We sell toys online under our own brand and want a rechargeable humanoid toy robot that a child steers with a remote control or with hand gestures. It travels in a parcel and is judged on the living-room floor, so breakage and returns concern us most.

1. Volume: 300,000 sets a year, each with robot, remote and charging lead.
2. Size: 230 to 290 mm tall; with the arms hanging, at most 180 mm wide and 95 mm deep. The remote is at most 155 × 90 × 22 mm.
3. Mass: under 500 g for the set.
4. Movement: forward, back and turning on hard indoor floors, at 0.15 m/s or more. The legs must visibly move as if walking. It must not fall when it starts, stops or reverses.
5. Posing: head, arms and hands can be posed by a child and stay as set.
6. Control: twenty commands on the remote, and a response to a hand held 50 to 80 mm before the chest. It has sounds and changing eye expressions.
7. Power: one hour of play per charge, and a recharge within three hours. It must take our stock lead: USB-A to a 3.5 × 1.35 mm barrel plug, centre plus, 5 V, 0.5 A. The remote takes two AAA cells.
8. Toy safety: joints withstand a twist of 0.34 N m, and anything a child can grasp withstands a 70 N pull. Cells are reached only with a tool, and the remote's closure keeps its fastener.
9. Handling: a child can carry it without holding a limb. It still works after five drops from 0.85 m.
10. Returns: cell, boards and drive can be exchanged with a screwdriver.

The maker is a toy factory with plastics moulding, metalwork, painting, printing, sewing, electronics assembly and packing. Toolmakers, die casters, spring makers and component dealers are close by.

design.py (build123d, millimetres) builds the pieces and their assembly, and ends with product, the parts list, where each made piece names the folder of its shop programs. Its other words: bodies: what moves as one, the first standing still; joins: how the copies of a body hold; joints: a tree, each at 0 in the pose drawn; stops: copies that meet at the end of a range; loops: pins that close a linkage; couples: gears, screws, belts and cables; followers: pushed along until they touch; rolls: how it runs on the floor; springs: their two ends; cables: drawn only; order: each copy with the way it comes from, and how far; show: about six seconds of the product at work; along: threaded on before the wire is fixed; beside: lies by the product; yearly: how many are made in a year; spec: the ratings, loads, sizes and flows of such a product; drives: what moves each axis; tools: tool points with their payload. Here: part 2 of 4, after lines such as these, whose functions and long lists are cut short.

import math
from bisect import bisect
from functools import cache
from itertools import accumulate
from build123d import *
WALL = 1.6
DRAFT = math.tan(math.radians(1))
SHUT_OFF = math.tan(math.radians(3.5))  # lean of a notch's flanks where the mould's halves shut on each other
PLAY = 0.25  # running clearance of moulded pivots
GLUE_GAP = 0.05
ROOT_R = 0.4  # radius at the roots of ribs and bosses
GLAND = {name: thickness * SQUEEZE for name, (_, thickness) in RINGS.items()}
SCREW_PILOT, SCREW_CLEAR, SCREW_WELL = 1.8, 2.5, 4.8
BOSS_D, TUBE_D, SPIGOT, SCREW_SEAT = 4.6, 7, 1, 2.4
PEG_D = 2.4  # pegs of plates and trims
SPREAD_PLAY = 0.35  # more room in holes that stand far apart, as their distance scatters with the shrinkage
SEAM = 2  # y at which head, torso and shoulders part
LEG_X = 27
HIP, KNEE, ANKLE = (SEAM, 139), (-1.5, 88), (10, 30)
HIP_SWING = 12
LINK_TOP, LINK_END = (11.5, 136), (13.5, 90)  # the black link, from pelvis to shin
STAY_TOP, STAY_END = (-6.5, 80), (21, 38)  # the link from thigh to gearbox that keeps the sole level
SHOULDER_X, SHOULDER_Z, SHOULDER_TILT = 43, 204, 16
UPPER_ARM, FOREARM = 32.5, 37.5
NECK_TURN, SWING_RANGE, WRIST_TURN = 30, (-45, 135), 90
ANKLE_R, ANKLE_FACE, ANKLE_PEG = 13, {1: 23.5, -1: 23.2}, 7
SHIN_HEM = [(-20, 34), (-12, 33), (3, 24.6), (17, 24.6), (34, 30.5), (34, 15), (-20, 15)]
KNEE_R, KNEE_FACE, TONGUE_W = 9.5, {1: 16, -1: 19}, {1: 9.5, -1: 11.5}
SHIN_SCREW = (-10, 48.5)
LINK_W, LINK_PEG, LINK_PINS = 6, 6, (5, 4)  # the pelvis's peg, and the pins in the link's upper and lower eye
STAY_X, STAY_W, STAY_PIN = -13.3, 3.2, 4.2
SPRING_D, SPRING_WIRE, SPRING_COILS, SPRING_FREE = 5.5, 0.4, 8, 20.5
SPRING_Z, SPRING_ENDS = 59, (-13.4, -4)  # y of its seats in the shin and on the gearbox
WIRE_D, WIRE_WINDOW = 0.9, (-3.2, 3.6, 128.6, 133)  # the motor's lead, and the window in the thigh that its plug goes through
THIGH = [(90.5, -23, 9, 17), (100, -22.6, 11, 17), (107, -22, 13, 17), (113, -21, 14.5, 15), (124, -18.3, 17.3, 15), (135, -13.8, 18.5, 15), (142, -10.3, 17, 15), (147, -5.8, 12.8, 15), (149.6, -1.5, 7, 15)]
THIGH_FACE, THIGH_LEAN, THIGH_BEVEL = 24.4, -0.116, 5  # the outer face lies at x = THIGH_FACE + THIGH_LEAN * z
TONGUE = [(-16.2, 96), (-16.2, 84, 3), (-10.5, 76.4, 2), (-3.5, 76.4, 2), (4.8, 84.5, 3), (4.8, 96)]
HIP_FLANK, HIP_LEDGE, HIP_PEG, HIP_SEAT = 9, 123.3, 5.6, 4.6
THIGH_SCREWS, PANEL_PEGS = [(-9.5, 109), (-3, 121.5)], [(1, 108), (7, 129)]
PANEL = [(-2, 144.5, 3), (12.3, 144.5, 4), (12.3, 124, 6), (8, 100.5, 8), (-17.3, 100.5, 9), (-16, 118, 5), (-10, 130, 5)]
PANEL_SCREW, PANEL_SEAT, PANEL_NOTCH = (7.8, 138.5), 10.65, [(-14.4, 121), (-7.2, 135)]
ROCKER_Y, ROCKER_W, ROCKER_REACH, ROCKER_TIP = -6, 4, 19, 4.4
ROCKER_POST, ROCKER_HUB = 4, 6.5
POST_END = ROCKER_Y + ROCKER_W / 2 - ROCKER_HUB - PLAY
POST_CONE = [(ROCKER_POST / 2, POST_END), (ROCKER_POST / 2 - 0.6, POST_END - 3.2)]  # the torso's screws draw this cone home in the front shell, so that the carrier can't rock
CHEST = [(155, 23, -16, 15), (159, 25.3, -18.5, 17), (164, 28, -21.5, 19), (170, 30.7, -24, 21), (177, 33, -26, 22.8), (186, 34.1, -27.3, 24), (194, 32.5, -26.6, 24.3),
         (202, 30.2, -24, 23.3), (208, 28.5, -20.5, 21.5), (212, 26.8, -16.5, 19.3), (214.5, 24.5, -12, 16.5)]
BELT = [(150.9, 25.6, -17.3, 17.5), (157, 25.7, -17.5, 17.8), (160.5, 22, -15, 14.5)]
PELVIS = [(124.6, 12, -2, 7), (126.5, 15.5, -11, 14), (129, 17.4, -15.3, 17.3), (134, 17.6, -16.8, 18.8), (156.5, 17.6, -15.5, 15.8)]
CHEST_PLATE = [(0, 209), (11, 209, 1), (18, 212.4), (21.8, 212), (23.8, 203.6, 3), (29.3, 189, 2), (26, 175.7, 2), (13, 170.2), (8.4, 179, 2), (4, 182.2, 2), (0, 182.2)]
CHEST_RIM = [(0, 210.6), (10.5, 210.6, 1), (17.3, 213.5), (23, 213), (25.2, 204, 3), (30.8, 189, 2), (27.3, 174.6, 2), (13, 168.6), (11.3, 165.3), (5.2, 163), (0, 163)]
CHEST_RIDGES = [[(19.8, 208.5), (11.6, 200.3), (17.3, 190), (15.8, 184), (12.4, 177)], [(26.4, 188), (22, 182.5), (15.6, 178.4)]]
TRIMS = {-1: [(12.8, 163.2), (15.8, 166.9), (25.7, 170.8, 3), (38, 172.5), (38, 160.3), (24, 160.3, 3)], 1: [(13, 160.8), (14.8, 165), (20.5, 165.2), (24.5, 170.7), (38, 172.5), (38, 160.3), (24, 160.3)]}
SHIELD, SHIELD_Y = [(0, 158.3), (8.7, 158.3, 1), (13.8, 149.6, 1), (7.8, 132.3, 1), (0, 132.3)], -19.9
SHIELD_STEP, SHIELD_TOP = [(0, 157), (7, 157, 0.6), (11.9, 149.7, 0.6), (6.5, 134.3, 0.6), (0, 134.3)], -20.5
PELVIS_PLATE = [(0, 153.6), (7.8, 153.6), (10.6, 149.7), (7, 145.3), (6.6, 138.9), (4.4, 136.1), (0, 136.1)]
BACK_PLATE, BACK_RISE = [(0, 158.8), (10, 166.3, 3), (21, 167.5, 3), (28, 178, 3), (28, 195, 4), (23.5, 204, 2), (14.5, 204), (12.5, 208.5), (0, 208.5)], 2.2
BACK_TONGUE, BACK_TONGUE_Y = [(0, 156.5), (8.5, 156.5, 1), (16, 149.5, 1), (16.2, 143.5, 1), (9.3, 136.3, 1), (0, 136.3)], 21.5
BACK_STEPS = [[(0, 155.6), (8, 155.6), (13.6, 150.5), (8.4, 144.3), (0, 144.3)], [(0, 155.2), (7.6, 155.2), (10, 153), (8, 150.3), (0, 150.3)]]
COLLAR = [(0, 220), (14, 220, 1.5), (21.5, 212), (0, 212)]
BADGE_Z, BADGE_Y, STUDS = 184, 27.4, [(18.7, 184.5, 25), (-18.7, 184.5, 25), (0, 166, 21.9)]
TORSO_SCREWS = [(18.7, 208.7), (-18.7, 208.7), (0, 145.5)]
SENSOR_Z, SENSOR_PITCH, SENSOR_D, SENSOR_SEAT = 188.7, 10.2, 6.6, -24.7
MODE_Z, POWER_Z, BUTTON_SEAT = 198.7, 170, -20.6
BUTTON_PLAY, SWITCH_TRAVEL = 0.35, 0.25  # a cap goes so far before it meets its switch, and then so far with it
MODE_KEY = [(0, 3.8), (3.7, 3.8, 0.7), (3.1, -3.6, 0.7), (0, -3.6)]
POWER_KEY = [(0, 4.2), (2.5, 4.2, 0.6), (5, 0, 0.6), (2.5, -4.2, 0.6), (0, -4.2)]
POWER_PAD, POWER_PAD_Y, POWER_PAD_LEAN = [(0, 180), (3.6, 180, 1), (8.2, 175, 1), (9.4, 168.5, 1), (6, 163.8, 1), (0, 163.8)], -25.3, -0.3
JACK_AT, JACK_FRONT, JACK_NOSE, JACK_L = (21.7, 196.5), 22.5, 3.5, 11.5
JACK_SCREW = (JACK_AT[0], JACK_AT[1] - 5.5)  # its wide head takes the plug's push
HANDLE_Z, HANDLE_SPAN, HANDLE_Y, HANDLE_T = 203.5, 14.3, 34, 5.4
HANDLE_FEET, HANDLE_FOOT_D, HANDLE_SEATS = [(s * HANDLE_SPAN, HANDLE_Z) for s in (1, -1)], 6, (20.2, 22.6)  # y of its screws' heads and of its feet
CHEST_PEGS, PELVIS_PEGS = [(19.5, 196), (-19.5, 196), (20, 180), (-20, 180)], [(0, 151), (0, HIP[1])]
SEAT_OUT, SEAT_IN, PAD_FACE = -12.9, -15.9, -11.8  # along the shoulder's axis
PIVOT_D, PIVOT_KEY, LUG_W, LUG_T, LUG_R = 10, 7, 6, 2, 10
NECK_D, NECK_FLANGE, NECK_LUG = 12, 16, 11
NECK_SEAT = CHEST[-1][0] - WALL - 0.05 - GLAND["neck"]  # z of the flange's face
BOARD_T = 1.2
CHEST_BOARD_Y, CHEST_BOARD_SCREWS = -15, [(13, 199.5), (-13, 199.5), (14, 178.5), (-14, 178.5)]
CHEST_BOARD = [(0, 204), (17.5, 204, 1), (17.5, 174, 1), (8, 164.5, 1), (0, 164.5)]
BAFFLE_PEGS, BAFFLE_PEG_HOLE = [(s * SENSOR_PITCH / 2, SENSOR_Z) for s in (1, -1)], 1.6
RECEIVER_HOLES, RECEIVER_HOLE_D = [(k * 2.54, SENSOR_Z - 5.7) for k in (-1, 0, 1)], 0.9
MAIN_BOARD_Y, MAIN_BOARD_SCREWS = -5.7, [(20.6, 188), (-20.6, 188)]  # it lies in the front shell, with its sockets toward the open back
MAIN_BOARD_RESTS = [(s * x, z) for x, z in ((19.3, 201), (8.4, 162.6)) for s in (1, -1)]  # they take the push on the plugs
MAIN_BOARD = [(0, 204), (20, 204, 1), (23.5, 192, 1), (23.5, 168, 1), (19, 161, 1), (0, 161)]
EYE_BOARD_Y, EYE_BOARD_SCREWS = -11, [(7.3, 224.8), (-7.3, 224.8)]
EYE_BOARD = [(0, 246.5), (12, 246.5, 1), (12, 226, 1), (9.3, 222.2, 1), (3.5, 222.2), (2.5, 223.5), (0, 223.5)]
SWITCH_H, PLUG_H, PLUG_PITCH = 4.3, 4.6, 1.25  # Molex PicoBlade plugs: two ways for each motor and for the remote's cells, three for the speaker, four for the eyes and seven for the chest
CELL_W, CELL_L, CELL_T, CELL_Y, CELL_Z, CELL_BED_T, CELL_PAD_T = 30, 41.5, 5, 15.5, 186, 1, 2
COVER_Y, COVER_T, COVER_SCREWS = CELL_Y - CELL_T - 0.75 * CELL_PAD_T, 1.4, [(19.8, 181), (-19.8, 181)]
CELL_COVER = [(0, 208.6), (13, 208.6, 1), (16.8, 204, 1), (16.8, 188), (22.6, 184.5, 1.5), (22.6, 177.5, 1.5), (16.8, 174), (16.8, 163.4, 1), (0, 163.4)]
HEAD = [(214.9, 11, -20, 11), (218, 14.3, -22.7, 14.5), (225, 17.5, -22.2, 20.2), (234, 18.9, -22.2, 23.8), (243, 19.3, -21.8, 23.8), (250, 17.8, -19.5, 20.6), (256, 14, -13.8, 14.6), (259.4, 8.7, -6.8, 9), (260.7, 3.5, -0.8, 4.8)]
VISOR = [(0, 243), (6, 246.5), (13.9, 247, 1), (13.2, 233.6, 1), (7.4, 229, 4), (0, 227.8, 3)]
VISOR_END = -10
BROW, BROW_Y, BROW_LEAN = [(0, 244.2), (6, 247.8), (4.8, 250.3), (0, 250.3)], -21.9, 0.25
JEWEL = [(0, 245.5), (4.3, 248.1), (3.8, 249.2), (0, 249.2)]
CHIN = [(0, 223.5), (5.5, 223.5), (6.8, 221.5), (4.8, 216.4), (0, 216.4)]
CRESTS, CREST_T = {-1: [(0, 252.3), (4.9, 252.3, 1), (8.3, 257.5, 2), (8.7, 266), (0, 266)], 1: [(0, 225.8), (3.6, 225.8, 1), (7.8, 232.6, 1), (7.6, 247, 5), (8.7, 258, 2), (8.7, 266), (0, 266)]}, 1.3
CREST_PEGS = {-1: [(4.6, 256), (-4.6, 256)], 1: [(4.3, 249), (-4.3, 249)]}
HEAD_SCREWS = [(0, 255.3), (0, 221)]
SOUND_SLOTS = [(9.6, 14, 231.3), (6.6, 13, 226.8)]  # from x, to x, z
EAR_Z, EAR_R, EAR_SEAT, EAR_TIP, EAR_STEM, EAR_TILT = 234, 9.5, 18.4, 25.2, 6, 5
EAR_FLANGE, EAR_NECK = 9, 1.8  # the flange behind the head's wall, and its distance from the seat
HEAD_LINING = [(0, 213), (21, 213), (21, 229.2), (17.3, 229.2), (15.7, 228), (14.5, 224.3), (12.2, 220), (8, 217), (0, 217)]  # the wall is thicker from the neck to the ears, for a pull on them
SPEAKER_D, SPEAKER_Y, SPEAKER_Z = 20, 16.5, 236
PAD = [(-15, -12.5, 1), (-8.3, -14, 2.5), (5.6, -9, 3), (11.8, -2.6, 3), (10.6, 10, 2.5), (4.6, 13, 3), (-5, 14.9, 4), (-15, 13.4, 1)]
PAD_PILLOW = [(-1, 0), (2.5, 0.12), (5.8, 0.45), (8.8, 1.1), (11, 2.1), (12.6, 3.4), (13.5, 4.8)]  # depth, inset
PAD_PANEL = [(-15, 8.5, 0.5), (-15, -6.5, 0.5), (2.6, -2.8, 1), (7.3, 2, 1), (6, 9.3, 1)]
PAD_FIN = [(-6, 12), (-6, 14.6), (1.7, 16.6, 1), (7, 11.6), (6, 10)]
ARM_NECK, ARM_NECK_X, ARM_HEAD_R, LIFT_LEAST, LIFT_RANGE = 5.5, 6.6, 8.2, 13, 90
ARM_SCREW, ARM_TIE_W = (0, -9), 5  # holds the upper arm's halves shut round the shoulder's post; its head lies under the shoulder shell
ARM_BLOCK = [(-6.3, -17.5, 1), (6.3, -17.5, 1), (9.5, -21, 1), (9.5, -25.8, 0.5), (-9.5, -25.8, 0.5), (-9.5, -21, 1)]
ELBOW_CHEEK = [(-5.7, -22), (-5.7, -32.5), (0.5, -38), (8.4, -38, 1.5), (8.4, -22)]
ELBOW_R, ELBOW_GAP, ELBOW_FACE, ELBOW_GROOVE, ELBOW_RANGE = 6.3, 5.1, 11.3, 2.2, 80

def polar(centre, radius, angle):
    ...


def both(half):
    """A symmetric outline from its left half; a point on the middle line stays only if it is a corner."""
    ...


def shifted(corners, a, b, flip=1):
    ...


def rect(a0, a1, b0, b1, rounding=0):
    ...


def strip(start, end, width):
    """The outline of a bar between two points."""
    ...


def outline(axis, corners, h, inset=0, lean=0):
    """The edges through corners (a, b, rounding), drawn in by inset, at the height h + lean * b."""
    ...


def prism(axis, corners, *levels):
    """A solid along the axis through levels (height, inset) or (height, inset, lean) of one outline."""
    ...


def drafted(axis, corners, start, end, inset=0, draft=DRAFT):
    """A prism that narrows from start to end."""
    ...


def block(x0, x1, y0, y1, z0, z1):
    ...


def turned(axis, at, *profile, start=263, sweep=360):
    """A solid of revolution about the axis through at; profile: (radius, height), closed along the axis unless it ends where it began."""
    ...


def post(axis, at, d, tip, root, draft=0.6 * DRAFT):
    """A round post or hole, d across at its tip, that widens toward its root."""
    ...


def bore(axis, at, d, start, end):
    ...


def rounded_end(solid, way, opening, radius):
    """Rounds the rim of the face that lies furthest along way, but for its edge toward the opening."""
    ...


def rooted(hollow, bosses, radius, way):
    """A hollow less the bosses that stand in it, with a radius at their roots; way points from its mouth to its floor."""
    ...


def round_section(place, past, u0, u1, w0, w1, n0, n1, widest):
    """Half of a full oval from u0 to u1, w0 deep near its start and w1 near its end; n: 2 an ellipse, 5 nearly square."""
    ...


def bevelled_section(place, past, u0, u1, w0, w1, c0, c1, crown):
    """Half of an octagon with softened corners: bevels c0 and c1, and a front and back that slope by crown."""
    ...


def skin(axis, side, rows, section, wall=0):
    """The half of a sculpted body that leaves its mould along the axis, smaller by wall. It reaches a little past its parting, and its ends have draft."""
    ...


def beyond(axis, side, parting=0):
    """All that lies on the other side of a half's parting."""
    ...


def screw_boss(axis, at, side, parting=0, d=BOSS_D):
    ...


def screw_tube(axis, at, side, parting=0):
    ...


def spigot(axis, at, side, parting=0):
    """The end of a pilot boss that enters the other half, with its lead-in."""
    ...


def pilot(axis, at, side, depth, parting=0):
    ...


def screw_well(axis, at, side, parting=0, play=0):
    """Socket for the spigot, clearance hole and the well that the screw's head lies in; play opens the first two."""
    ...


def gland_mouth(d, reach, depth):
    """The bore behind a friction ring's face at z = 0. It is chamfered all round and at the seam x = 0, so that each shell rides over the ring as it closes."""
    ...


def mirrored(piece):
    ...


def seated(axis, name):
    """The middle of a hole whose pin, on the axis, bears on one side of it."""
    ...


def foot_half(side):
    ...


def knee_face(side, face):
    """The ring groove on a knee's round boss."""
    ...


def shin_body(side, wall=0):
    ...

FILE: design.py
@cache
def shin_half(side):
    gap, pin, pin_end, tie_w = TONGUE_W[side] + PLAY, LINK_PINS[1], -LINK_W / 2 - 3, 1.8 if side > 0 else 5
    bosses = [(screw_boss if side > 0 else screw_tube)("x", SHIN_SCREW, side), drafted("x", rect(-18, SHIN_SCREW[0], SHIN_SCREW[1] - tie_w / 2, SHIN_SCREW[1] + tie_w / 2), side * 25, side * 1.5 if side > 0 else 1, draft=0.6 * DRAFT)]
    seat, clear = SPRING_ENDS[0], SPRING_D / 2 + 0.2
    rib = lambda z0, z1, y, end: drafted("x", rect(-20, y, SPRING_Z + z0, SPRING_Z + z1), side * 25, side * end, -0.2, DRAFT / 2)
    bosses += [rib(-clear - 0.5, clear + 0.5, seat, -1), rib(-0.55, 0.55, seat + 1.8, clear), *(rib(s * clear, s * (clear + 1.1), seat + 1.8, -1) for s in (1, -1))]  # the spring's pocket
    with BuildPart() as half:
        add(shin_body(side))
        add(shin_body(side, WALL).cut(*bosses), mode=Mode.SUBTRACT)
        add([beyond("x", side), drafted("x", SHIN_HEM, side * 25, -side), drafted("x", rect(-17.5, 6.2, 83, 100), -side, side * gap, -0.55, SHUT_OFF),
             drafted("x", rect(5, 17.2, 92, 100), -side, side * (LINK_W / 2 + 0.4), -0.2, SHUT_OFF)], mode=Mode.SUBTRACT)  # hem, mouth for the thigh's tongue, slot for the link
        add(post("x", KNEE, TUBE_D, 0, side * (KNEE_FACE[side] - 1)) if side < 0 else post("x", KNEE, BOSS_D + 0.2, 0, KNEE_FACE[side] - 1))
        add(post("x", LINK_END, 6.2, side * (LINK_W / 2 + PLAY), side * (TONGUE_W[side] - 1)))
        if side > 0:
            add([spigot("x", KNEE, side), spigot("x", SHIN_SCREW, side), turned("x", LINK_END, (pin / 2 - 0.4, pin_end), (pin / 2 - 0.08, pin_end + 0.4), (pin / 2, 4))])
            add([pilot("x", KNEE, side, 14), pilot("x", SHIN_SCREW, side, 13), post("x", LINK_END, 1.6, TONGUE_W[side] - WALL, pin_end - 1)], mode=Mode.SUBTRACT)
        else:
            add([screw_well("x", KNEE, side), screw_well("x", SHIN_SCREW, side), post("x", LINK_END, pin - 0.1, WALL - TONGUE_W[side], 0)], mode=Mode.SUBTRACT)
        add([bore("x", seated(ANKLE, "ankle"), ANKLE_PEG + PLAY, side * 10, side * 25), knee_face(side, KNEE_FACE[side])], mode=Mode.SUBTRACT)
    return half.part


def thigh_body(side, wall=0):
    bevel = lambda z: min(THIGH_BEVEL, THIGH_BEVEL - (z - 135) / 6) - 0.5 * wall
    outer = lambda z: THIGH_FACE + THIGH_LEAN * z - max(z - 146.5, 0) * 0.8  # rounded off at the top
    rows = [(z, front, back, *[outer(z) if side > 0 else inner] * 2, bevel(z), bevel(z), 0.04) for z, front, back, inner in THIGH]
    w = TONGUE_W[side] - wall
    scoops = [post("x", KNEE, 2 * (KNEE_R + 0.4 + wall), side * w, side * 25), drafted("x", rect(4.9, 25, 80, 98.5, 1), side * 25, -3 * side, -wall - 0.4)]
    if side < 0:  # the flank that lies against the pelvis
        scoops.append(prism("x", rect(-40, 40, HIP_LEDGE, 170), (-25, -wall - 0.3), (wall - HIP_FLANK, -wall)))
    tongue = prism("x", TONGUE, (-side * 0.8, wall), (side * (w - 0.6), wall + 0.2), (side * (w - 0.02), wall + 0.7))
    return skin("x", side, rows, bevelled_section, wall).cut(*scoops).fuse(tongue)


def hip_notch():
    """The notch for the pelvis's link peg; its two flanks stop the leg."""
    way = math.degrees(math.atan2(LINK_TOP[1] - HIP[1], LINK_TOP[0] - HIP[0]))
    edge = lambda turn, r: polar(polar(HIP, r, way + turn * HIP_SWING), LINK_PEG / 2 + 0.06, way + turn * (HIP_SWING + 90))
    return [edge(1, 6.6), polar(HIP, 6.6, way), edge(-1, 6.6), edge(-1, 24), edge(1, 24)]


@cache
def thigh_half(side):
    slot = side * (LINK_W / 2 + 0.4)
    bosses = [(screw_tube if side > 0 else screw_boss)("x", at, side) for at in THIGH_SCREWS] + [post("x", HIP, HIP_PEG + 2.5, -2 * side, side * 20)]
    if side > 0:
        bosses += [post("x", HIP, 9.7, HIP_SEAT - 1.3, 20), post("x", PANEL_SCREW, BOSS_D + 0.4, slot + 0.1, 20)]
    else:
        bosses.append(drafted("x", rect(ROCKER_Y - 8, HIP[0], HIP[1] - 4.2, HIP[1] + 3.9), -12, 3.4 - HIP_FLANK))  # deepens the rocker's eye
    eye_z, eye_h = seated(HIP, "rocker")[1], ROCKER_TIP / 2 + 0.18
    with BuildPart() as half:
        add(thigh_body(side))
        add(thigh_body(side, WALL).cut(*bosses), mode=Mode.SUBTRACT)
        add([beyond("x", side), drafted("x", rect(8, 25, 126, 143), -side, slot), drafted("x", rect(5.6, 25, 96, 105), -side, slot),
             drafted("x", rect(-11, -3, 70, 80), -side, side * 3)], mode=Mode.SUBTRACT)  # slots for the link, and the wires' way out
        add([post("x", seated(HIP, "hip"), HIP_PEG + PLAY, side * (HIP_SEAT if side > 0 else HIP_FLANK + 0.1), -side, DRAFT / 2),
             bore("x", seated(KNEE, "knee"), (BOSS_D + 0.4 if side > 0 else TUBE_D + 0.25) + PLAY, 0, side * 20)], mode=Mode.SUBTRACT)
        if side > 0:
            add([post("x", HIP, 7.5, HIP_SEAT, 20), *(screw_well("x", at, side) for at in THIGH_SCREWS), *(bore("x", at, PEG_D + 2 * GLUE_GAP, 5, 20) for at in PANEL_PEGS)], mode=Mode.SUBTRACT)
            add(post("x", PANEL_SCREW, SCREW_PILOT - 0.1, slot - 1, 12), mode=Mode.SUBTRACT)
        else:
            add([spigot("x", at, side) for at in THIGH_SCREWS])
            add(turned("x", STAY_TOP, (STAY_PIN / 2, 1 - TONGUE_W[side]), (STAY_PIN / 2 - 0.03, -14.8), (STAY_PIN / 2 - 0.3, -15.1)))
            add([pilot("x", at, side, 12) for at in THIGH_SCREWS], mode=Mode.SUBTRACT)
            add([prism("x", hip_notch(), (1, -0.15), (-HIP_FLANK - 1, 0.03)), drafted("x", rect(*WIRE_WINDOW, 1), -5, -12),
                 drafted("x", rect(ROCKER_Y - ROCKER_W / 2 - 0.5, ROCKER_Y + ROCKER_W / 2 + 0.5, eye_z - eye_h, eye_z + eye_h, 0.7), -5, -12, draft=0)], mode=Mode.SUBTRACT)  # peg notch, wire window and the rocker's eye
    return half.part


@cache
def make_thigh_panel_left():
    base, top = (THIGH_FACE + 0.02, THIGH_LEAN), (THIGH_FACE + 7.5, THIGH_LEAN - 0.035)
    surface = lambda level, z: level[0] + level[1] * z
    with BuildPart() as panel:
        add(prism("x", PANEL, (base[0], 0, base[1]), (top[0] - 1.3, 0.2, top[1]), (top[0], 1.7, top[1])))
        add(prism("x", PANEL, (base[0] - 1, 1.6, base[1]), (top[0] - 1.4, 2, top[1])).cut(post("x", PANEL_SCREW, TUBE_D, 5, 15)), mode=Mode.SUBTRACT)
        add([post("x", at, PEG_D - 0.05, surface(base, at[1]) - 2.2, surface(top, at[1]) - 0.7) for at in PANEL_PEGS])
        add([prism("x", strip((-10 + 0.6 * k, z), (1 + 1.6 * k, z + 6), 2.3), (top[0] - 0.3, 0, top[1]), (top[0] + 0.8, 0.6, top[1])) for k, z in enumerate((105.5, 110.5, 115.5))])  # three ribs
        add(drafted("x", strip(*PANEL_NOTCH, 1), 5, 15, draft=-DRAFT), mode=Mode.SUBTRACT)
        add(turned("x", PANEL_SCREW, (SCREW_CLEAR / 2, 5), (SCREW_CLEAR / 2, PANEL_SEAT - 1.1), (2.35, PANEL_SEAT), (2.4, PANEL_SEAT + 2)), mode=Mode.SUBTRACT)
    return panel.part


def flat_link(path, shank, eyes, pins, thick):
    """A link along path, with an eye at each end; it parts in its middle. The leg's spring keeps it in tension, so its holes stand in by half their play."""
    along = math.degrees(math.atan2(path[-1][1] - path[0][1], path[-1][0] - path[0][0]))
    holes = [(polar(at, way * PLAY / 2, along), (pin + PLAY) / 2) for at, way, pin in zip((path[0], path[-1]), (1, -1), pins)]
    with BuildPart() as link:
        add([prism("x", strip(p, q, shank), (-thick / 2, 0.06), (0, 0), (thick / 2, 0.06)) for p, q in zip(path, path[1:])])
        add([turned("x", at, (r - 0.06, -thick / 2), (r, 0), (r - 0.06, thick / 2)) for at, r in zip(path, (eyes[0], *[shank / 2 + 0.05] * (len(path) - 2), eyes[1]))])
        add([turned("x", at, (r + 0.3, -thick / 2), (r, 0.3 - thick / 2), (r, thick / 2 - 0.3), (r + 0.3, thick / 2)) for at, r in holes], mode=Mode.SUBTRACT)
    return link.part


def make_leg_link():
    return flat_link([LINK_TOP, (8.6, 124), (8, 105), (11, 95.5), LINK_END], 3.8, (5.2, 3.5), LINK_PINS, LINK_W)


def make_ankle_link():
    return flat_link([STAY_TOP, STAY_END], 5.6, (3.7, 3.7), [STAY_PIN] * 2, STAY_W)


def make_leg_spring():
    with BuildPart() as spring:
        with BuildSketch():
            Circle(SPRING_D / 2)
            Circle(SPRING_D / 2 - SPRING_WIRE, mode=Mode.SUBTRACT)
        extrude(amount=SPRING_ENDS[1] - SPRING_ENDS[0])
    return spring.part


def make_hip_carrier():
    """A frame in the pelvis with the hip pegs, the link pegs and the rocker's post."""
    z, tip, link, back = HIP[1], LEG_X + HIP_SEAT + 0.2, LEG_X - LINK_W / 2 - PLAY, ROCKER_Y + ROCKER_W / 2
    frame, peg, pin = both([(0, -2.8), (15, -2.8, 2), (15, 11.3, 1), (13, 14, 1), (0, 14)]), LINK_PEG / 2, LINK_PINS[0] / 2
    with BuildPart() as carrier:
        add(prism("z", frame, (z - 6.6, 0.12), (z, 0), (z + 2.6, 0.05)))
        for s in (1, -1):
            add(turned("x", HIP, (2, s * 13.3), (4.9, s * 13.6), (4.9, s * 15.7), (4, s * 15.85), (4, s * 17.7), (HIP_PEG / 2, s * 17.85), (HIP_PEG / 2 - 0.02, s * (tip - 0.4)), (HIP_PEG / 2 - 0.4, s * tip)))
            add(turned("x", LINK_TOP, (1.5, s * 11.7), (peg + 0.3, s * 12), (peg + 0.3, s * 15.4), (peg, s * 17.5), (peg, s * (link - 0.1)), (pin, s * link), (pin - 0.02, s * (LEG_X + LINK_W / 2)), (pin - 0.4, s * (LEG_X + LINK_W / 2 + 0.4))))
        add(turned("y", (0, z), (2.5, -2), (2.5, back + 0.15), (ROCKER_POST / 2, back + 0.1), *POST_CONE))
        add([prism("z", rect(-12.2, 12.2, -0.6, 10.8, 2.5), (z - 7, -0.12), (z, 0), (z + 3, -0.05)), *carrier_cores()], mode=Mode.SUBTRACT)
    return carrier.part


def carrier_cores():
    """The pilots in the hip pegs and the cores of the link pegs."""
    return [post("x", at, SCREW_PILOT - 0.3, s * 14.5, s * 45, 0.55 * DRAFT) for at in (HIP, LINK_TOP) for s in (1, -1)]


def make_rocker():
    """Ties the thighs in opposite phase."""
    w, r, end = ROCKER_W / 2, ROCKER_TIP / 2, ROCKER_REACH - 0.3
    with BuildPart() as rocker:
        add(prism("y", both([(0, 3.6), (9, 3.6), (end, 1.45), (end, -1.45), (3, -7), (0, -7)]), (-w, 0.04), (w, 0)))
        add([post("y", (0, 0), 7.5, w - ROCKER_HUB, w), *(turned("y", (s * ROCKER_REACH, 0), (r - 0.6, -w), (r, -0.4), (r, 0.4), (r - 0.6, w)) for s in (1, -1))])
        add(post("y", seated((0, 0), "rocker"), ROCKER_POST + PLAY, w - ROCKER_HUB, w, DRAFT / 2), mode=Mode.SUBTRACT)
    return rocker.part


def make_foot_outer_left():
    return foot_half(1)


def make_foot_inner_left():
    return foot_half(-1)


def make_shin_outer_left():
    return shin_half(1)


def make_shin_inner_left():
    return shin_half(-1)


def make_thigh_outer_left():
    return thigh_half(1)


def make_thigh_inner_left():
    return thigh_half(-1)


def make_foot_outer_right():
    return mirrored(foot_half(1))


def make_foot_inner_right():
    return mirrored(foot_half(-1))


def make_shin_outer_right():
    return mirrored(shin_half(1))


def make_shin_inner_right():
    return mirrored(shin_half(-1))


def make_thigh_outer_right():
    return mirrored(thigh_half(1))


def make_thigh_inner_right():
    return mirrored(thigh_half(-1))


def make_thigh_panel_right():
    return mirrored(make_thigh_panel_left())


# ---------------------------------------------------------------- torso

def oval_body(table, side, fullness, wall):
    rows = [(z, -w, w, *[SEAM - front if side < 0 else back - SEAM] * 2, fullness, fullness, 0.5) for z, w, front, back in table]
    return skin("y", side, rows, round_section, wall)


@cache
def chest(side, wall=0):
    return oval_body(CHEST, side, 2.9, wall)


@cache
def head(side, wall=0):
    return oval_body(HEAD, side, 2.45 if side < 0 else 2.25, wall)


def column(corners, side, inset=0, start=-3, draft=DRAFT):
    """An outline drawn out from the seam through the front or the back."""
    return drafted("y", corners, SEAM + side * start, SEAM + side * 32, inset, draft)


def overlay(body, side, corners, thick):
    """A plate that lies on a sculpted body."""
    return (body(side, -thick - GLUE_GAP) & column(corners, side)).cut(body(side, -GLUE_GAP), beyond("y", side, SEAM))


def pane(body, side, corners, sunk, end=SEAM):
    """A piece that fills a window from within, with a flange behind the wall."""
    face, flange = body(side, sunk) & column(corners, side, 2 * GLUE_GAP), body(side, WALL + GLUE_GAP) & column(corners, side, -1.3)
    return face.fuse(flange).cut(body(side, WALL + 1.2), beyond("y", side, end))


def pegs(body, side, spots, length=2.2):
    """Pegs under a plate, that stand in holes of the body."""
    return [(post("y", at, PEG_D - 0.25, SEAM, SEAM + side * 32, DRAFT / 4) & body(side, -0.6)).cut(body(side, length)) for at in spots]


def peg_holes(side, spots):
    return [bore("y", at, PEG_D + GLUE_GAP, SEAM + side, SEAM + side * 32) for at in spots]


def tie(at, toward, start):
    """Fills the gap between a screw's tube in a rear half and the wall beside it."""
    return drafted("y", strip(polar(at, 1.6, toward), polar(at, 7, toward), 5.6), 35, start, draft=0.6 * DRAFT)


def shoulder_place(s):
    return Pos(s * SHOULDER_X, SEAM, SHOULDER_Z) * Rot(0, -s * SHOULDER_TILT, 0)

def at_shoulders(*shapes):
    """Shapes that are drawn from the left shoulder's pivot, at both shoulders."""
    left = [shoulder_place(1) * shape for shape in shapes]
    return left + [shape.mirror(Plane.YZ) for shape in left]


def torso_body(side, wall=0):
    plate, y = (SHIELD, SHIELD_Y) if side < 0 else (BACK_TONGUE, BACK_TONGUE_Y)
    tongue = prism("y", both(plate), (SEAM + side * 5, wall - 0.6), (y - side * (wall + 1.3), wall - 0.3), (y - side * wall, wall + 0.9))
    body, belt = chest(side, wall), oval_body(BELT, side, 3.4, wall)
    if wall:  # inside radii under the deck and on the belt's floor
        body, belt = (rounded_end(hollow, (0, 0, end), (0, -side, 0), wall / 2) for hollow, end in ((body, 1), (belt, -1)))
    parts = [belt, oval_body(PELVIS, side, 5, wall), tongue]
    if side > 0:
        parts.append(chest(side, wall - BACK_RISE) & prism("y", both(BACK_PLATE), (12, wall - 1.2), (28, wall + 1)))
    return body.fuse(*parts)


def torso_seats(side):
    """Bosses that both halves have inside: the seats of the shoulder pivots."""
    return at_shoulders(drafted("y", rect(SEAT_IN, SEAT_OUT + 3, -9.3, 9.3), side * 30, -2 * side, -30 * DRAFT))


def torso_notches(side):
    """Half of each opening in the seam: shoulders, neck, hip pegs and the legs' wires."""
    top, gland = CHEST[-1][0], SEAT_OUT + 0.05 - GLAND["swing"]
    mouth = Pos(gland + 0.03, 0, 0) * Rot(0, -90, 0) * Rot(0, 0, 90) * gland_mouth(PIVOT_D + PLAY, 6.5, gland - SEAT_IN + 1)
    neck = Pos(0, SEAM, top - WALL) * Rot(0, 0, 90) * gland_mouth(NECK_D + PLAY, NECK_FLANGE / 2, WALL + 1)
    shoulders = at_shoulders(mouth, turned("x", (0, 0), (4, gland + 0.05), (6.9, gland), (7, SEAT_OUT - 0.05), (7.9, SEAT_OUT - 0.1), (8.6, SEAT_OUT + 3)))
    wires = [drafted("y", rect(s * 14.5, s * 19, 129.5, 132.1, 0.8), SEAM + 1, SEAM - 3.4, -0.1, SHUT_OFF) for s in (1, -1) if side < 0]
    return [*shoulders, neck, bore("x", HIP, 8.1, -19, 19), *wires]


def key_outline(half, z):
    return shifted(both(half), 0, z)


@cache
def make_torso_front():
    keys = [key_outline(MODE_KEY, MODE_Z), key_outline(POWER_KEY, POWER_Z)]
    sensors = [(k * SENSOR_PITCH, SENSOR_Z) for k in (-1, 0, 1)]
    bosses = [screw_boss("y", at, -1, SEAM) for at in TORSO_SCREWS] + [post("y", at, BOSS_D, CHEST_BOARD_Y, -30) for at in CHEST_BOARD_SCREWS] + torso_seats(-1)
    bosses += [post("y", at, d, MAIN_BOARD_Y, -30) for d, spots in ((BOSS_D, MAIN_BOARD_SCREWS), (2.6, MAIN_BOARD_RESTS)) for at in spots]
    bosses += [drafted("y", key, -30, BUTTON_SEAT, -1.5) for key in keys] + [drafted("y", rect(-15.8, 15.8, SENSOR_Z - 5.6, SENSOR_Z + 5.6, 4), -30, SENSOR_SEAT + 0.7)]
    bosses.append(post("y", (0, HIP[1]), ROCKER_POST + 2.4, POST_END, -30))  # holds the rocker on its post
    with BuildPart() as shell:
        add(torso_body(-1))
        add((chest(-1, -0.9) & column(both(CHEST_RIM), -1, -0.55, 8)).cut(column(both(CHEST_PLATE), -1, -0.75, draft=-DRAFT / 2)))  # raised border of the chest plate
        add(prism("y", both([(0, 163.6), (5.6, 163.6), (4.6, 157), (0, 157)]), (-17, 0), (SHIELD_TOP + 0.4, 0.1), (SHIELD_TOP - 0.2, 0.7)))
        add(prism("y", both(SHIELD_STEP), (SHIELD_Y + 0.3, -0.3), (SHIELD_TOP, 0.4)))
        add(prism("y", both(POWER_PAD), *((POWER_PAD_Y + back - POWER_PAD_LEAN * POWER_Z, inset, POWER_PAD_LEAN) for back, inset in ((3, -0.1), (1.3, 0), (0, 1.3)))))  # raised pad round the power button
        add(torso_body(-1, WALL).cut(*bosses), mode=Mode.SUBTRACT)
        add([beyond("y", -1, SEAM), *torso_notches(-1), *(column(shifted(TRIMS[-1], 0, 0, s), -1) for s in (1, -1))], mode=Mode.SUBTRACT)
        add([drafted("y", rect(s * 14, s * 19, HIP[1] - 4.6, HIP[1] + 4.2), SEAM + 1, ROCKER_Y - ROCKER_W / 2 - 0.5, -0.5, SHUT_OFF) for s in (1, -1)], mode=Mode.SUBTRACT)  # the rocker's arms pass here
        add([drafted("y", key, -31, -17, -PLAY - 0.1, DRAFT / 2) for key in keys] + [turned("y", at, (SENSOR_D / 2 + 1.1, -22), (SENSOR_D / 2 + 1.05, SENSOR_SEAT), (SENSOR_D / 2 + 0.05, SENSOR_SEAT), (SENSOR_D / 2 + 0.05, -31)) for at in sensors], mode=Mode.SUBTRACT)
        add([spigot("y", at, -1, SEAM) for at in TORSO_SCREWS])
        add([pilot("y", at, -1, 17.5, SEAM) for at in TORSO_SCREWS] + [pilot("y", at, -1, 6, CHEST_BOARD_Y) for at in CHEST_BOARD_SCREWS], mode=Mode.SUBTRACT)
        add([pilot("y", at, -1, 15.5, MAIN_BOARD_Y) for at in MAIN_BOARD_SCREWS], mode=Mode.SUBTRACT)
        add([turned("y", (0, HIP[1]), *((r + 0.02, y) for r, y in POST_CONE), (POST_CONE[1][0] - 0.05, SHIELD_Y + WALL)), *(bore("y", at, PEG_D + GLUE_GAP, -17, -30) for at in PELVIS_PEGS)], mode=Mode.SUBTRACT)
        add([bore("y", at, PEG_D + SPREAD_PLAY, -17, -30) for at in CHEST_PEGS], mode=Mode.SUBTRACT)
    return shell.part


@cache
def make_torso_rear():
    top, (jx, jz), low, high = CHEST[-1][0], JACK_AT, CELL_Z - CELL_L / 2, CELL_Z + CELL_L / 2
    neck_stop = LUG_W / 2 * math.cos(math.radians(NECK_TURN)) + NECK_LUG * math.sin(math.radians(NECK_TURN))
    rib = lambda x0, x1, z0, z1, y, r=0: drafted("y", rect(x0, x1, z0, z1, r), 30, y, -(30 - y) * DRAFT / 2, DRAFT / 2)
    bosses = [screw_tube("y", at, 1, SEAM) for at in TORSO_SCREWS] + torso_seats(1)
    bosses += at_shoulders(*(drafted("y", rect(SEAT_IN - LUG_T - 1.5, SEAT_IN + 1, s * 7.1, s * (LUG_R + 0.1)), 30, LUG_W / 2, -0.2, DRAFT / 2) for s in (1, -1)))  # stops of the shoulders
    bosses += [rib(s * neck_stop, s * (neck_stop + 2.2), NECK_SEAT - 1.6, top, SEAM + 6) for s in (1, -1)]  # stops of the neck
    bed = [rib(x - 0.6, x + 0.6, low + 5.5, low + 33, CELL_Y + CELL_BED_T, 0.4) for x in (-10.5, -3.5, 3.5, 10.5)]  # the cell's bed and fence, and the bosses of its cover
    bed += [rib(s * (CELL_W / 2 + 0.6), s * (CELL_W / 2 + 1.8), 171, 176, COVER_Y, 0.4) for s in (1, -1)] + [rib(-9, 9, low - 1.9, low - 0.7, COVER_Y, 0.4), rib(-6, 6, high + 0.7, high + 1.9, COVER_Y, 0.4)]
    bed += [post("y", at, BOSS_D, COVER_Y, 30) for at in COVER_SCREWS]
    bosses += [rib(jx - 4.6, jx + 9, jz - 4.3, jz + 4.3, 12), rib(jx + 1, jx + 9, jz - 5.8, jz, 12.2), post("y", JACK_SCREW, BOSS_D, JACK_FRONT - JACK_L, 30)]  # pocket of the charging socket
    bosses += [tie(at, 90, SEAM - 1) for at in TORSO_SCREWS[:2]] + [post("y", at, HANDLE_FOOT_D + 2.4, HANDLE_SEATS[0] - 0.6, 30) for at in HANDLE_FEET]
    scoop = Pos(0, SEAM, top + 0.04) * Rot(0.7, 0, 0) * turned("z", (0, 0), (15.5, 0), (16.6, 6.5))  # of the collar, behind the head
    octagon = [polar((0, BADGE_Z), 11.2, 22.5 + 45 * k) for k in range(8)]
    with BuildPart() as shell:
        add(torso_body(1))
        add(prism("y", both(COLLAR), (SEAM - 1, 0), (17, 0.4), (20.3, 2.2)).cut(scoop, chest(1, 0.8)) & post("z", (0, SEAM), 38, top + 7, top - 5))
        add(prism("y", octagon, (24, -0.4), (BADGE_Y - 0.6, -0.2), (BADGE_Y, 0.5)))
        add([prism("y", both([(0, z), (w, z + w), (w + 1.2, z + w - 1.2), (0, z - 2.4)]), (BADGE_Y - 0.5, -0.1), (BADGE_Y + 0.6, 0.35)) for z, w in ((BADGE_Z + 2.8, 3.8), (BADGE_Z - 3, 7))])
        add([turned("y", (x, z), (2.7, y - 1.8), (2.3, y - 0.2), (1.6, y + 0.6), (0.6, y + 1)) for x, z, y in STUDS])
        add([prism("y", both(step), (BACK_TONGUE_Y + 0.6 * k - 0.3, -0.2), (BACK_TONGUE_Y + 0.6 * k + 0.6, 0.6)) for k, step in enumerate(BACK_STEPS)])
        add(prism("y", rect(-6.3, 6.3, 126.6, 134.3, 1.5), (11, 0), (18.7, 0.2), (19.8, 1.2)).cut(oval_body(PELVIS, 1, 5, 0.8)))
        add([post("y", at, HANDLE_FOOT_D + 0.9, HANDLE_SEATS[1], 17) for at in HANDLE_FEET])
        add(rooted(torso_body(1, WALL), bed, ROOT_R, (0, 1, 0)).cut(*bosses), mode=Mode.SUBTRACT)
        add([beyond("y", 1, SEAM), *torso_notches(1), *(column(shifted(TRIMS[1], 0, 0, s), 1) for s in (1, -1))], mode=Mode.SUBTRACT)
        add([drafted("y", rect(s * 11.5, s * 19, LINK_TOP[1] - LINK_PEG / 2 - 0.65, LINK_TOP[1] + LINK_PEG / 2 + 0.65), SEAM - 1, LINK_TOP[0] + LINK_PEG / 2 + 0.4, -0.5, SHUT_OFF) for s in (1, -1)], mode=Mode.SUBTRACT)  # the link pegs pass here
        add([screw_well("y", at, 1, SEAM) for at in TORSO_SCREWS] + [pilot("y", at, 1, 10, COVER_Y) for at in COVER_SCREWS] + [pilot("y", JACK_SCREW, 1, 11, JACK_FRONT - JACK_L)], mode=Mode.SUBTRACT)
        add([drafted("y", rect(jx - 3.25, jx + 3.25, jz - 3.3, jz + 3.3), JACK_FRONT - JACK_NOSE, 10, 0, -DRAFT / 2), post("y", JACK_AT, 5.1, 17, 30)], mode=Mode.SUBTRACT)
        socket = [(SCREW_WELL + 0.1, 17), (SCREW_WELL, HANDLE_SEATS[0]), (SCREW_CLEAR, HANDLE_SEATS[0]), (SCREW_CLEAR, HANDLE_SEATS[1]), (HANDLE_FOOT_D + 0.2, HANDLE_SEATS[1]), (HANDLE_FOOT_D + 0.4, 30)]
        add([turned("y", at, *((d / 2, y) for d, y in socket)) for at in HANDLE_FEET], mode=Mode.SUBTRACT)
    return shell.part


@cache
def chest_depth(x, z):
    """The y of the chest plate's face, which is the same on both sides."""
    return min(hit.Y for hit, _ in chest(-1, -1.3).find_intersection_points(Axis((x, 0, z), (0, 1, 0))))


def chest_ridge(path, s):
    """A ridge of V-section that runs down over the chest plate."""
    spots = [[a + (b - a) * k / 3 for a, b in zip(p[:2], q[:2])] for p, q in zip(path, path[1:]) for k in range(3)] + [path[-1][:2]]
    return Solid.make_loft([Wire.make_polygon([(s * (x + dx), chest_depth(x + dx, z) + dy, z) for dx, dy in ((-1.5, 0.6), (0, -1.3), (2.2, 0.4))]) for x, z in spots], True)


def make_chest_plate():
    with BuildPart() as plate:
        add(overlay(chest, -1, both(CHEST_PLATE), 1.25))
        add([chest_ridge(path, s) for path in CHEST_RIDGES for s in (1, -1)])
        add(turned("y", (0, SENSOR_Z), (4.9, -27.8), (4.8, -29), (4.5, -29.3)))  # bezel of the receiver
        add(prism("y", key_outline(MODE_KEY, MODE_Z), *((y - 0.33 * MODE_Z, inset, 0.33) for y, inset in ((-25.9, -2.3), (-27.3, -1.6)))))  # and of the mode button
        add(pegs(chest, -1, CHEST_PEGS))
        add([prism("y", key_outline(MODE_KEY, MODE_Z), *((y - 0.33 * MODE_Z, inset, 0.33) for y, inset in ((-22, -PLAY), (-26.3, -PLAY - 0.05), (-28.3, -1.9)))), *(post("y", (k * SENSOR_PITCH, SENSOR_Z), SENSOR_D + 0.1, -25, -31) for k in (-1, 0, 1))], mode=Mode.SUBTRACT)
        add(turned("y", (0, SENSOR_Z), (SENSOR_D / 2 - 0.1, -27.9), (SENSOR_D / 2 + 1, -29.4)), mode=Mode.SUBTRACT)  # it flares, for the receiver's view
    return plate.part


def make_pelvis_plate():
    y = SHIELD_TOP - GLUE_GAP
    with BuildPart() as plate:
        add(prism("y", both(PELVIS_PLATE), (y, 0), (y - 0.9, 0.05), (y - 1.4, 0.55)))
        add(prism("y", both([(0, 155.5), (3.5, 155.5), (5, 153.6), (3.5, 151.7), (0, 151.7)]), (y, 0), (y - 1.4, 0.05), (y - 2.1, 0.7)))
        add(prism("y", rect(-12, 12, 145.2, 145.4), (y - 1, 0), (y - 1.6, -0.45)), mode=Mode.SUBTRACT)
        add([post("y", at, PEG_D - 0.05, y + 1.6, y - 0.5) for at in PELVIS_PEGS])
    return plate.part


@cache
def waist_trim(side):
    with BuildPart() as trim:
        add(pane(chest, side, TRIMS[side], -0.3))
    return trim.part


def make_trim_front_left():
    return waist_trim(-1)


def make_trim_rear_left():
    return waist_trim(1)


def make_trim_front_right():
    return mirrored(waist_trim(-1))


def make_trim_rear_right():
    return mirrored(waist_trim(1))


def make_handle():
    """Its two round feet stand in sockets of the back, and are screwed from within."""
    x, root, t, r = HANDLE_SPAN, HANDLE_SEATS[1], HANDLE_T / 2, HANDLE_FOOT_D / 2
    bow = [(0, HANDLE_Y), (x - 1, HANDLE_Y, 4), (x + 2.6, HANDLE_Y - 5, 3), (x + 2.6, root + 3.4), (x - 2.6, root + 3.4), (x - 2.6, HANDLE_Y - 5.6, 1), (x - 4, HANDLE_Y - 4.4, 1), (0, HANDLE_Y - 4.4)]
    with BuildPart() as handle:
        add(prism("z", both(bow), (-t, 1.4), (0.9 - t, 0.45), (0, 0), (t - 0.9, 0.45), (t, 1.4)))
        add([turned("y", (s * x, 0), (r - 0.3, root), (r, root + 0.3), (r, root + 4.8), (r - 1, root + 7)) for s in (1, -1)])
        add(handle_pilots(), mode=Mode.SUBTRACT)
    return handle.part


def handle_pilots():
    return [post("y", (x, 0), SCREW_PILOT - 0.08, HANDLE_SEATS[1] + 6.3, HANDLE_SEATS[1] - 14, 0.55 * DRAFT) for x, _ in HANDLE_FEET]


def button(key, face):
    """A hollow cap with two ears behind the shell and a stem on its switch."""
    wide, stem = max(p[0] for p in key), CHEST_BOARD_Y - SWITCH_H - BUTTON_PLAY
    with BuildPart() as cap:
        add(prism("y", both(key), (BUTTON_SEAT + 1, -0.05), (face + 0.5, 0.05), (face, 0.5)))
        add(drafted("y", rect(-wide - 1.2, wide + 1.2, -1.4, 1.4), BUTTON_SEAT + 1, BUTTON_SEAT))
        add(drafted("y", both(key), BUTTON_SEAT + 2, face + 1.5, 1.05).cut(post("y", (0, 0), 2, 0, -30, DRAFT / 2)), mode=Mode.SUBTRACT)
        add(post("y", (0, 0), 2.4, stem, face + 1))
    return cap.part


def make_mode_button():
    return button(MODE_KEY, -27.4)


def make_power_button():
    return button(POWER_KEY, -26.6)


def make_sensor_window():
    r = SENSOR_D / 2
    with BuildPart() as window:
        add(turned("z", (0, 0), (r - 1.1, 2.4), (r - 1.05, -1), (r + 0.9, -1), (r + 0.9, 0), (r, 0), (r - 0.04, 3.2), (r - 0.4, 3.5)))
    return window.part


def make_baffle():
    """Black tubes for the emitters and a cell for the receiver, between the chest board and the windows."""
    front, cell = SENSOR_SEAT + 1, rect(-3.6, 3.6, -7, 3.5, 1.5)
    with BuildPart() as baffle:
        add([drafted("y", rect(-SENSOR_PITCH, SENSOR_PITCH, -2.2, 2.2), CHEST_BOARD_Y, front), drafted("y", cell, CHEST_BOARD_Y, front, -1.25, 0.6 * DRAFT)])
        add([post("y", (s * SENSOR_PITCH, 0), 9.5, front, CHEST_BOARD_Y) for s in (1, -1)])
        add([turned("y", (x, 0), (0.75, CHEST_BOARD_Y - 1), (0.75, CHEST_BOARD_Y + 1.1), (0.55, CHEST_BOARD_Y + 1.4)) for x, _ in BAFFLE_PEGS])
        add([post("y", (s * SENSOR_PITCH, 0), 7.4, front - 1, CHEST_BOARD_Y + 1) for s in (1, -1)] + [drafted("y", cell, CHEST_BOARD_Y + 1, front - 1, -0.1, 0.6 * DRAFT)], mode=Mode.SUBTRACT)
    return baffle.part


def make_cell_cover():
    """Shuts the pouch cell in the back shell, away from boards and plugs."""
    with BuildPart() as cover:
        add(drafted("y", both(CELL_COVER), COVER_Y, COVER_Y - COVER_T))
        add([bore("y", at, SCREW_CLEAR, COVER_Y + 1, COVER_Y - 2) for at in COVER_SCREWS], mode=Mode.SUBTRACT)
    return cover.part


def board(corners, *drillings):
    with BuildPart() as laminate:
        add(prism("z", corners, (0, 0), (BOARD_T, 0)))
        for d, spots in drillings:
            with Locations(*spots):
                Hole(d / 2, 2 * BOARD_T)
    return laminate.part


def cut_corners(half):
    return both([p[:2] for p in half])


def make_chest_board():
    return board(cut_corners(CHEST_BOARD), (SCREW_CLEAR, CHEST_BOARD_SCREWS), (BAFFLE_PEG_HOLE, BAFFLE_PEGS), (RECEIVER_HOLE_D, RECEIVER_HOLES))


def make_main_board():
    """Its parts face the back: the piece's x is the robot's -x."""
    return board(cut_corners(MAIN_BOARD), (SCREW_CLEAR, MAIN_BOARD_SCREWS))


def make_eye_board():
    return board(cut_corners(EYE_BOARD), (SCREW_CLEAR, EYE_BOARD_SCREWS))


# ---------------------------------------------------------------- head

def ear_place(s):
    return Pos(s * EAR_SEAT, SEAM, EAR_Z) * Rot(0, s * (90 + EAR_TILT), 0)


def head_half(side, bosses):
    low, deck, r, flange = HEAD[0][0], CHEST[-1][0] + 0.15, NECK_D / 2, NECK_FLANGE / 2
    neck = [(r - 2, NECK_SEAT - 1.7), (flange, NECK_SEAT - 1.5), (flange, NECK_SEAT - 0.05), (r, NECK_SEAT), (r, deck), (flange, deck + 0.05), (flange, low + 1)]
    ear_seats = [ear_place(s) * drafted("y", rect(-5.5, 5.5, 0.1 - EAR_NECK, 5), side * 14, -side, -14 * 0.6 * DRAFT, 0.6 * DRAFT) for s in (1, -1)]
    lining = drafted("y", both(HEAD_LINING), SEAM + side * 30, SEAM - side, -0.3, 0.6 * DRAFT)
    ear_hole = turned("z", (0, 0), (EAR_STEM / 2 + 0.08, -3), (EAR_STEM / 2 + 0.08, 0), (EAR_R + 2, -0.15), (EAR_R + 2, 3))  # with a flat for the ear
    with BuildPart() as half:
        add(head(side))
        add(head(side, WALL).cut(*bosses, *ear_seats, lining), mode=Mode.SUBTRACT)
        add(beyond("y", side, SEAM), mode=Mode.SUBTRACT)
        add(turned("z", (0, SEAM), *neck, start=90 - 90 * side, sweep=180))
        add([bore("z", (0, SEAM), NECK_D - 3.6, NECK_SEAT - 3, low + 2.4), *(ear_place(s) * ear_hole for s in (1, -1))], mode=Mode.SUBTRACT)
        add(peg_holes(side, CREST_PEGS[side]), mode=Mode.SUBTRACT)
    return half.part


def make_head_front():
    bosses = [screw_boss("y", at, -1, SEAM) for at in HEAD_SCREWS] + [post("y", at, BOSS_D - 0.3, EYE_BOARD_Y, -25) for at in EYE_BOARD_SCREWS]
    with BuildPart() as face:
        add(head_half(-1, bosses))
        add((head(-1, -0.6) & column(both(CHIN), -1, -0.6, 12, 4 * DRAFT)).cut(head(-1, 0.7)))
        add(prism("y", both(BROW), *((BROW_Y + back - BROW_LEAN * BROW[1][1], inset, BROW_LEAN) for back, inset in ((3.5, -0.1), (0.8, 0), (0, 0.8)))).cut(head(-1, 0.7)))
        add(prism("y", both(JEWEL), *((BROW_Y + back - BROW_LEAN * BROW[1][1], inset, BROW_LEAN) for back, inset in ((0.2, -0.1), (-0.45, 0.45)))))
        add(column(both(VISOR), -1, -0.3, 8), mode=Mode.SUBTRACT)
        add([spigot("y", at, -1, SEAM) for at in HEAD_SCREWS])
        add([pilot("y", at, -1, depth, SEAM) for at, depth in zip(HEAD_SCREWS, (13, 19))] + [pilot("y", at, -1, 7, EYE_BOARD_Y) for at in EYE_BOARD_SCREWS], mode=Mode.SUBTRACT)
    return face.part


def speaker_holes():
    return [bore("y", polar((0, SPEAKER_Z), 5.8, 190 + 40 * k), 1.5, 15, 30) for k in range(5)]


def make_head_rear():
    seat = turned("y", (0, SPEAKER_Z), (SPEAKER_D / 2 + 1.2, SPEAKER_Y - 1.5), (SPEAKER_D / 2 + 1.3, 26), (SPEAKER_D / 2 - 1.5, 26), (SPEAKER_D / 2 - 1.4, SPEAKER_Y),
                  (SPEAKER_D / 2 + 0.05, SPEAKER_Y), (SPEAKER_D / 2 + 0.1, SPEAKER_Y - 1.5), (SPEAKER_D / 2 + 1.2, SPEAKER_Y - 1.5))
    seat = seat.cut(*(drafted("y", rect(s * 4, s * 15, 220, SPEAKER_Z - 1.5), 10, 30) for s in (1, -1)))  # open beside the sound slots
    ties = [tie(HEAD_SCREWS[0], 90, SEAM - 1), tie(HEAD_SCREWS[1], 270, SEAM + 4.5)]
    ties.append(drafted("y", rect(-3, 3, HEAD_SCREWS[1][1] + 1.5, SPEAKER_Z - SPEAKER_D / 2 - 0.2), 30, SPEAKER_Y - 1.4, draft=0.6 * DRAFT))  # joins the seat to the lower tube
    with BuildPart() as back:
        add(head_half(1, [seat, *ties, *(screw_tube("y", at, 1, SEAM) for at in HEAD_SCREWS)]))
        add(drafted("y", rect(-LUG_W / 2, LUG_W / 2, NECK_SEAT - 1.43, NECK_SEAT - 0.15), SEAM + NECK_D / 2, SEAM + NECK_LUG, -0.05, 0.6 * DRAFT))  # lug that limits the turn
        add([screw_well("y", at, 1, SEAM) for at in HEAD_SCREWS] + speaker_holes(), mode=Mode.SUBTRACT)
        add([drafted("y", rect(s * a, s * b, z - 1.1, z + 1.1, 0.9), 26, 10) for a, b, z in SOUND_SLOTS for s in (1, -1)], mode=Mode.SUBTRACT)
    return back.part


def make_visor():
    with BuildPart() as visor:
        add(pane(head, -1, both(VISOR), 0.45, VISOR_END))
    return visor.part


def make_crest_front():
    with BuildPart() as crest:
        add(overlay(head, -1, both(CRESTS[-1]), CREST_T))
        add(pegs(head, -1, CREST_PEGS[-1], 1.4))
    return crest.part


def make_crest_rear():
    with BuildPart() as crest:
        add(overlay(head, 1, both(CRESTS[1]), CREST_T))
        add(pegs(head, 1, CREST_PEGS[1], 1.4))
        add([post("y", HEAD_SCREWS[0], SCREW_WELL + 0.2, 5, 30), *speaker_holes(), post("y", (0, SPEAKER_Z), 7.4, 20, 30).cut(head(1, -0.95))], mode=Mode.SUBTRACT)
    return crest.part


def make_ear():
    """Its neck lies in the head's seam, with a flange behind the wall."""
    tip, r, flange, end = EAR_TIP - EAR_SEAT, EAR_STEM / 2, EAR_FLANGE / 2, -EAR_NECK - 1.3
    with BuildPart() as ear:
        add(turned("z", (0, 0), (1.2, tip - 1.6), (r - 1.3, 2.3), (r - 1.2, end), (flange - 0.3, end), (flange, end + 0.3), (flange, -EAR_NECK - 0.05), (r, -EAR_NECK), (r, 0.05), (EAR_R, 0.15), (EAR_R - 0.1, 1.3),
                   (EAR_R - 0.8, 2.1), (7.4, 2.5), (7.1, 2.2), (6.6, 2.3), (6.3, 2.9), (4.6, 3.5), (4, 3.6), (3.7, 4.2), (2.5, 4.5), (2.3, tip - 0.8), (1.5, tip)))
        add([drafted("z", rect(5.5, 8, -0.8, 0.8), 3.6, 1.8, draft=0.15).rotate(Axis.Z, 30 + 60 * k) for k in range(6)], mode=Mode.SUBTRACT)  # notches in its ring
    return ear.part


# ---------------------------------------------------------------- arms

def make_shoulder_pivot():
    """A spool: its round end turns in the torso and its square neck is keyed in the shoulder shell."""
    r, key = PIVOT_D / 2, [polar((0, 0), PIVOT_KEY / math.sqrt(2), 90 * k) for k in range(4)]
    inner = PAD_FACE + WALL + 0.3
    with BuildPart() as pivot:
        add(turned("x", (0, 0), (2, SEAT_IN - LUG_T - 0.5), (6.7, SEAT_IN - LUG_T - 0.35), (6.7, SEAT_IN - 0.15), (r, SEAT_IN - 0.1), (r, SEAT_OUT + 0.05), (7.5, SEAT_OUT + 0.1), (7.5, PAD_FACE - 0.1), (2, PAD_FACE)))
        add(prism("x", key, (PAD_FACE - 0.5, 0), (inner + 0.5, 0)))
        add(turned("x", (0, 0), (2, inner - 0.1), (6.3, inner), (6.3, inner + 1.1), (2, inner + 1.2)))
        add(block(SEAT_IN - LUG_T - 0.3, SEAT_IN - 0.3, -LUG_R, -5, -LUG_W / 2, LUG_W / 2))  # lug that limits the swing
        add(pivot_core(), mode=Mode.SUBTRACT)
    return pivot.part


def pivot_core():
    return post("x", (0, 0), 4.6, PAD_FACE + 4, -35)

def pad_body(side, wall=0):
    levels = [(side * (depth - wall * max(depth, 0) / PAD_PILLOW[-1][0] - wall * (depth < 0)), inset + wall * (1 - 0.07 * inset)) for depth, inset in PAD_PILLOW]
    flat = drafted("y", rect(-30, PAD_FACE + wall, -30, 30), side * 20, -3 * side, -20 * DRAFT)
    parts = [] if wall else [prism("y", PAD_PANEL, (side * 9.5, -0.65), (side * 12, -0.6), (side * 14.4, 0.9)), prism("y", PAD_FIN, (-side, 0), (side * 3, 0.1), (side * 5, 1.3))]
    pillow = Solid.make_loft([Wire(outline("y", PAD, *level)) for level in levels])
    return (pillow.fuse(*parts) if parts else pillow).cut(flat)


@cache
def shoulder_half(side):
    ring = post("y", (0, 0), 10.5, side * (ARM_NECK + 0.05 + 1.2 * (side < 0)), side * 20)
    tube = screw_tube("y", (0, 0), side) if side > 0 else screw_boss("y", (0, 0), side, d=TUBE_D)
    with BuildPart() as half:
        add(pad_body(side))
        add(pad_body(side, WALL).cut(tube, ring), mode=Mode.SUBTRACT)
        mouth = Rot(0, SHOULDER_TILT - LIFT_LEAST, 0) * drafted("y", rect(-ARM_NECK_X, 20, -20, ARM_NECK_X), -side, side * (ARM_NECK + 0.3), -0.08, DRAFT / 2)  # its two ends stop the arm
        add([beyond("y", side), mouth.cut(bore("y", (0, 0), 10.7, -20, 20)), block(PAD_FACE - 1, PAD_FACE + 2.5, *[s * (PIVOT_KEY / 2 + 0.06) for s in (1, -1)] * 2)], mode=Mode.SUBTRACT)
        if side < 0:
            add(spigot("y", (0, 0), side))
        add(screw_well("y", (0, 0), side) if side > 0 else pilot("y", (0, 0), side, 11), mode=Mode.SUBTRACT)
    return half.part


def upper_arm_body(side, wall=0):
    r, w, face = ARM_HEAD_R - wall, ARM_NECK - wall, ELBOW_FACE - wall
    bevel = lambda corners, depth, edge: prism("x", corners, (-side * (1 + wall), wall), (side * (depth - wall - edge), wall + 0.15), (side * (depth - wall), wall + 0.15 + edge))
    disc = turned("y", (0, 0), (2, -w - 0.05), (r - 0.7, 0.05 - w), (r, 0.7 - w), (r, w - 0.7), (r - 0.7, w - 0.05), (2, w + 0.05))
    knuckle = turned("x", (0, -UPPER_ARM), (ELBOW_R - wall, side * (ELBOW_GAP - wall / 2)), (ELBOW_R - wall - 0.12, side * (face - 0.7)), (ELBOW_R - wall - 0.8, side * face))
    cheek = drafted("x", [(p[0], min(p[1], ARM_BLOCK[3][1] + wall - 0.1 if wall else 0), *p[2:]) for p in ELBOW_CHEEK], side * (ELBOW_GAP - wall / 2), side * (9.6 - wall), wall)
    return disc.fuse(bevel(rect(0.3 - ARM_NECK, ARM_NECK - 0.3, -22, -1), ARM_NECK_X, 1.6 - wall / 2), bevel(ARM_BLOCK, 10.1, 2 - wall / 2), cheek, knuckle)


@cache
def upper_arm_half(side):
    elbow, dowel, hub = (0, -UPPER_ARM), (0, -20), TUBE_D / 2 - 0.05
    bosses = [post("x", dowel, 2.4 if side > 0 else 4.8, -3 * side, side * 15), (screw_boss if side > 0 else screw_tube)("x", ARM_SCREW, side)]
    if side < 0:  # joins the screw's tube to both walls
        bosses.append(drafted("x", strip((-ARM_NECK, ARM_SCREW[1]), (ARM_NECK, ARM_SCREW[1]), ARM_TIE_W), -ARM_NECK_X, 1, draft=0.6 * DRAFT))
    with BuildPart() as half:
        add(upper_arm_body(side))
        add(upper_arm_body(side, WALL).cut(*bosses), mode=Mode.SUBTRACT)
        add([beyond("x", side), bore("y", (0, 0), TUBE_D + PLAY, -8, 8)], mode=Mode.SUBTRACT)
        add(turned("x", elbow, (hub - 0.3, side * 0.05), (hub, side * 0.45), (hub + 0.1, side * (ELBOW_FACE - 1))))
        if side > 0:
            add([spigot("x", elbow, side), spigot("x", ARM_SCREW, side), turned("x", dowel, (0.9, -2.5), (1.2, -2.2), (1.2, 0.5))])
            add([pilot("x", elbow, side, 10), turned("x", elbow, (3, ELBOW_FACE + 0.1), (3.3, ELBOW_FACE - 0.4), (3.9, ELBOW_FACE - 0.4), (4.2, ELBOW_FACE + 0.1), (3, ELBOW_FACE + 0.1))], mode=Mode.SUBTRACT)
            add(pilot("x", ARM_SCREW, side, ARM_NECK_X - WALL), mode=Mode.SUBTRACT)
        else:
            add([screw_well("x", elbow, side), screw_well("x", ARM_SCREW, side), post("x", dowel, 2.4, -8.5, 1)], mode=Mode.SUBTRACT)
    return half.part
